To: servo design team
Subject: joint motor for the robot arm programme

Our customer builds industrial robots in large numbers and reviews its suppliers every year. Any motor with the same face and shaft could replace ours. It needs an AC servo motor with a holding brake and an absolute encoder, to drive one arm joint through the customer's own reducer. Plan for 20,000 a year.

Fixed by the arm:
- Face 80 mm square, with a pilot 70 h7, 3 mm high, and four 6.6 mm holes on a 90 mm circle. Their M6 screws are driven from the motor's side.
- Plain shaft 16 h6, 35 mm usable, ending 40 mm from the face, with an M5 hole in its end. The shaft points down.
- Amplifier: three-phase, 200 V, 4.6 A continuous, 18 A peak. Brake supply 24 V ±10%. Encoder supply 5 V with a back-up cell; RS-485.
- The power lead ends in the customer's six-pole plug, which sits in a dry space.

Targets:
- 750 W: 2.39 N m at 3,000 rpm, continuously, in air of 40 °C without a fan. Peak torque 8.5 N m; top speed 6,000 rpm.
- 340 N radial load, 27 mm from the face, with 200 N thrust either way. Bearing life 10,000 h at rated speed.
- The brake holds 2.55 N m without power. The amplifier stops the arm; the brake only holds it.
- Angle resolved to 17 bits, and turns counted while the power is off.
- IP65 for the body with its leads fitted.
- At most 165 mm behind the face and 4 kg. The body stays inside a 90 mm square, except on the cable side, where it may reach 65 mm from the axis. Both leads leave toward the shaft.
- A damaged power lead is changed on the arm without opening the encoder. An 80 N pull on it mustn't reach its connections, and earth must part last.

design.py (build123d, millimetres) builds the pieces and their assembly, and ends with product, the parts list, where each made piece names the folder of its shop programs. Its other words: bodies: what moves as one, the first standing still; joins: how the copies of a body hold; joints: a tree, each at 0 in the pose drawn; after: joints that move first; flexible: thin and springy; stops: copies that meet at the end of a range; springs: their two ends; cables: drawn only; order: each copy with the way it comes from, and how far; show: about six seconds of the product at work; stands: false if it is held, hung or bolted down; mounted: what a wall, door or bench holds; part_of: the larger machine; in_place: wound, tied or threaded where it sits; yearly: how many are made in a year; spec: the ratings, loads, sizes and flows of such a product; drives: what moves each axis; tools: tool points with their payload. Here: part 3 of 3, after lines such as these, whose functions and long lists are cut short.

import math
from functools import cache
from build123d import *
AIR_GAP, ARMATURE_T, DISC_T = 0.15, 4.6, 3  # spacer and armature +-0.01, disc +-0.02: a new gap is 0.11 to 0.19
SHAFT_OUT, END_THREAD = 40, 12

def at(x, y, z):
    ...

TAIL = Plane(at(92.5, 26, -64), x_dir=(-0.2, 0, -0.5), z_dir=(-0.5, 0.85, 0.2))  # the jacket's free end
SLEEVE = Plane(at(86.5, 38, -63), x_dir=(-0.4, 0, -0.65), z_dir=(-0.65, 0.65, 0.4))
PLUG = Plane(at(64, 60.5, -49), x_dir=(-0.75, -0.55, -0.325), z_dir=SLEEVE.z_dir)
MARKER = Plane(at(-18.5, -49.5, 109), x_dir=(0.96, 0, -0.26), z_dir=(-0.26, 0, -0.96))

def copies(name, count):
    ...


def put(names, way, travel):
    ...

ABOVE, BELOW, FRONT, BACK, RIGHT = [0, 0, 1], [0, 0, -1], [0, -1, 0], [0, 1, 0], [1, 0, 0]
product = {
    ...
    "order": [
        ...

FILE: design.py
        # The motor is built on its shaft, whose output end stands on the anvil in a sleeve that passes through the flange's bore.
        # The rear bearing is pressed on by its inner ring with the flange hanging free, so that the front bearing takes none of the force
        {"put": ["@rotor"]}, put("@flange", BELOW, 60), put(copies("Retainer screw", 3), BELOW, 60),
        put("@frame", ABOVE, 140), put(copies("Flange screw", 4), BELOW, 56),
        put("@brake", ABOVE, 58), put(["Rear bearing inner ring-1", "Rear bearing outer ring-1"], ABOVE, 24),
        put("Wave washer-1", ABOVE, 14), put("@bracket", ABOVE, 54),
        put(copies("Yoke screw", 3), ABOVE, 30), put(copies("Bracket screw", 4), ABOVE, 62),
        put("@code wheel", ABOVE, 10), put("Set screw-1", RIGHT, 14), put("Encoder base-1", ABOVE, 15), put("@encoder board", ABOVE, 5),
        put(copies("Board screw", 3), ABOVE, 25), put("Cover gasket-1", ABOVE, 22), put("Board plug-1", FRONT, 6),
        put("@encoder cover", ABOVE, 25), put(copies("Cover screw", 4), ABOVE, 32), put("Encoder plug-1", FRONT, 10), put(copies("Plug screw", 4), FRONT, 26),
        # The power cable comes finished, with its plugs, lug and grommet; it is changed with only the terminal cover off
        put("Terminal gasket-1", FRONT, 6), put("Cable clamp base-1", FRONT, 8),
        put("Earth washer-1", FRONT, 5), put("Earth lug-1", FRONT, 5), put("Earth screw-1", FRONT, 10),
        put("Phase plug-1", FRONT, 16), put("Brake plug-1", FRONT, 16), put("Grommet-1", FRONT, 6),
        put("Cable clamp bar-1", FRONT, 8), put(copies("Clamp screw", 2), FRONT, 18),
        put("Terminal cover-1", FRONT, 15), put(copies("Terminal screw", 2), FRONT, 22), put("Shaft seal-1", BELOW, 45),
        put("Cable marker-1", MARKER.z_dir, 10), put("Jacket sleeve-1", TAIL.z_dir, 10), put("Shrink sleeve-1", SLEEVE.z_dir, 10), put("Power plug-1", PLUG.z_dir, 10),
    ],
    "show": [{"move": {"brake": AIR_GAP}, "seconds": 0.4}, {"move": {"shaft": 1080}, "seconds": 2.5}, {"move": {"shaft": 990}, "seconds": 0.7},
             {"move": {"shaft": 0}, "seconds": 2}, {"move": {"brake": 0}, "seconds": 0.4}],
    "stands": False, "mounted": ["Front flange-1"], "part_of": "robot axis",
    "spec": {"grams": 3500, "volts": 200, "watts": 750, "ip": 65, "mates": [["Front flange-1", "PCD 90"]],
             "loads": [{"on": "Shaft-1", "newtons": 340, "way": RIGHT, "at": at(0, 0, -27)}, {"on": "Shaft-1", "newtons": 200, "way": ABOVE, "at": at(0, 0, -SHAFT_OUT)},
                       {"joint": "shaft", "newton_metres": 8.5}]},
}
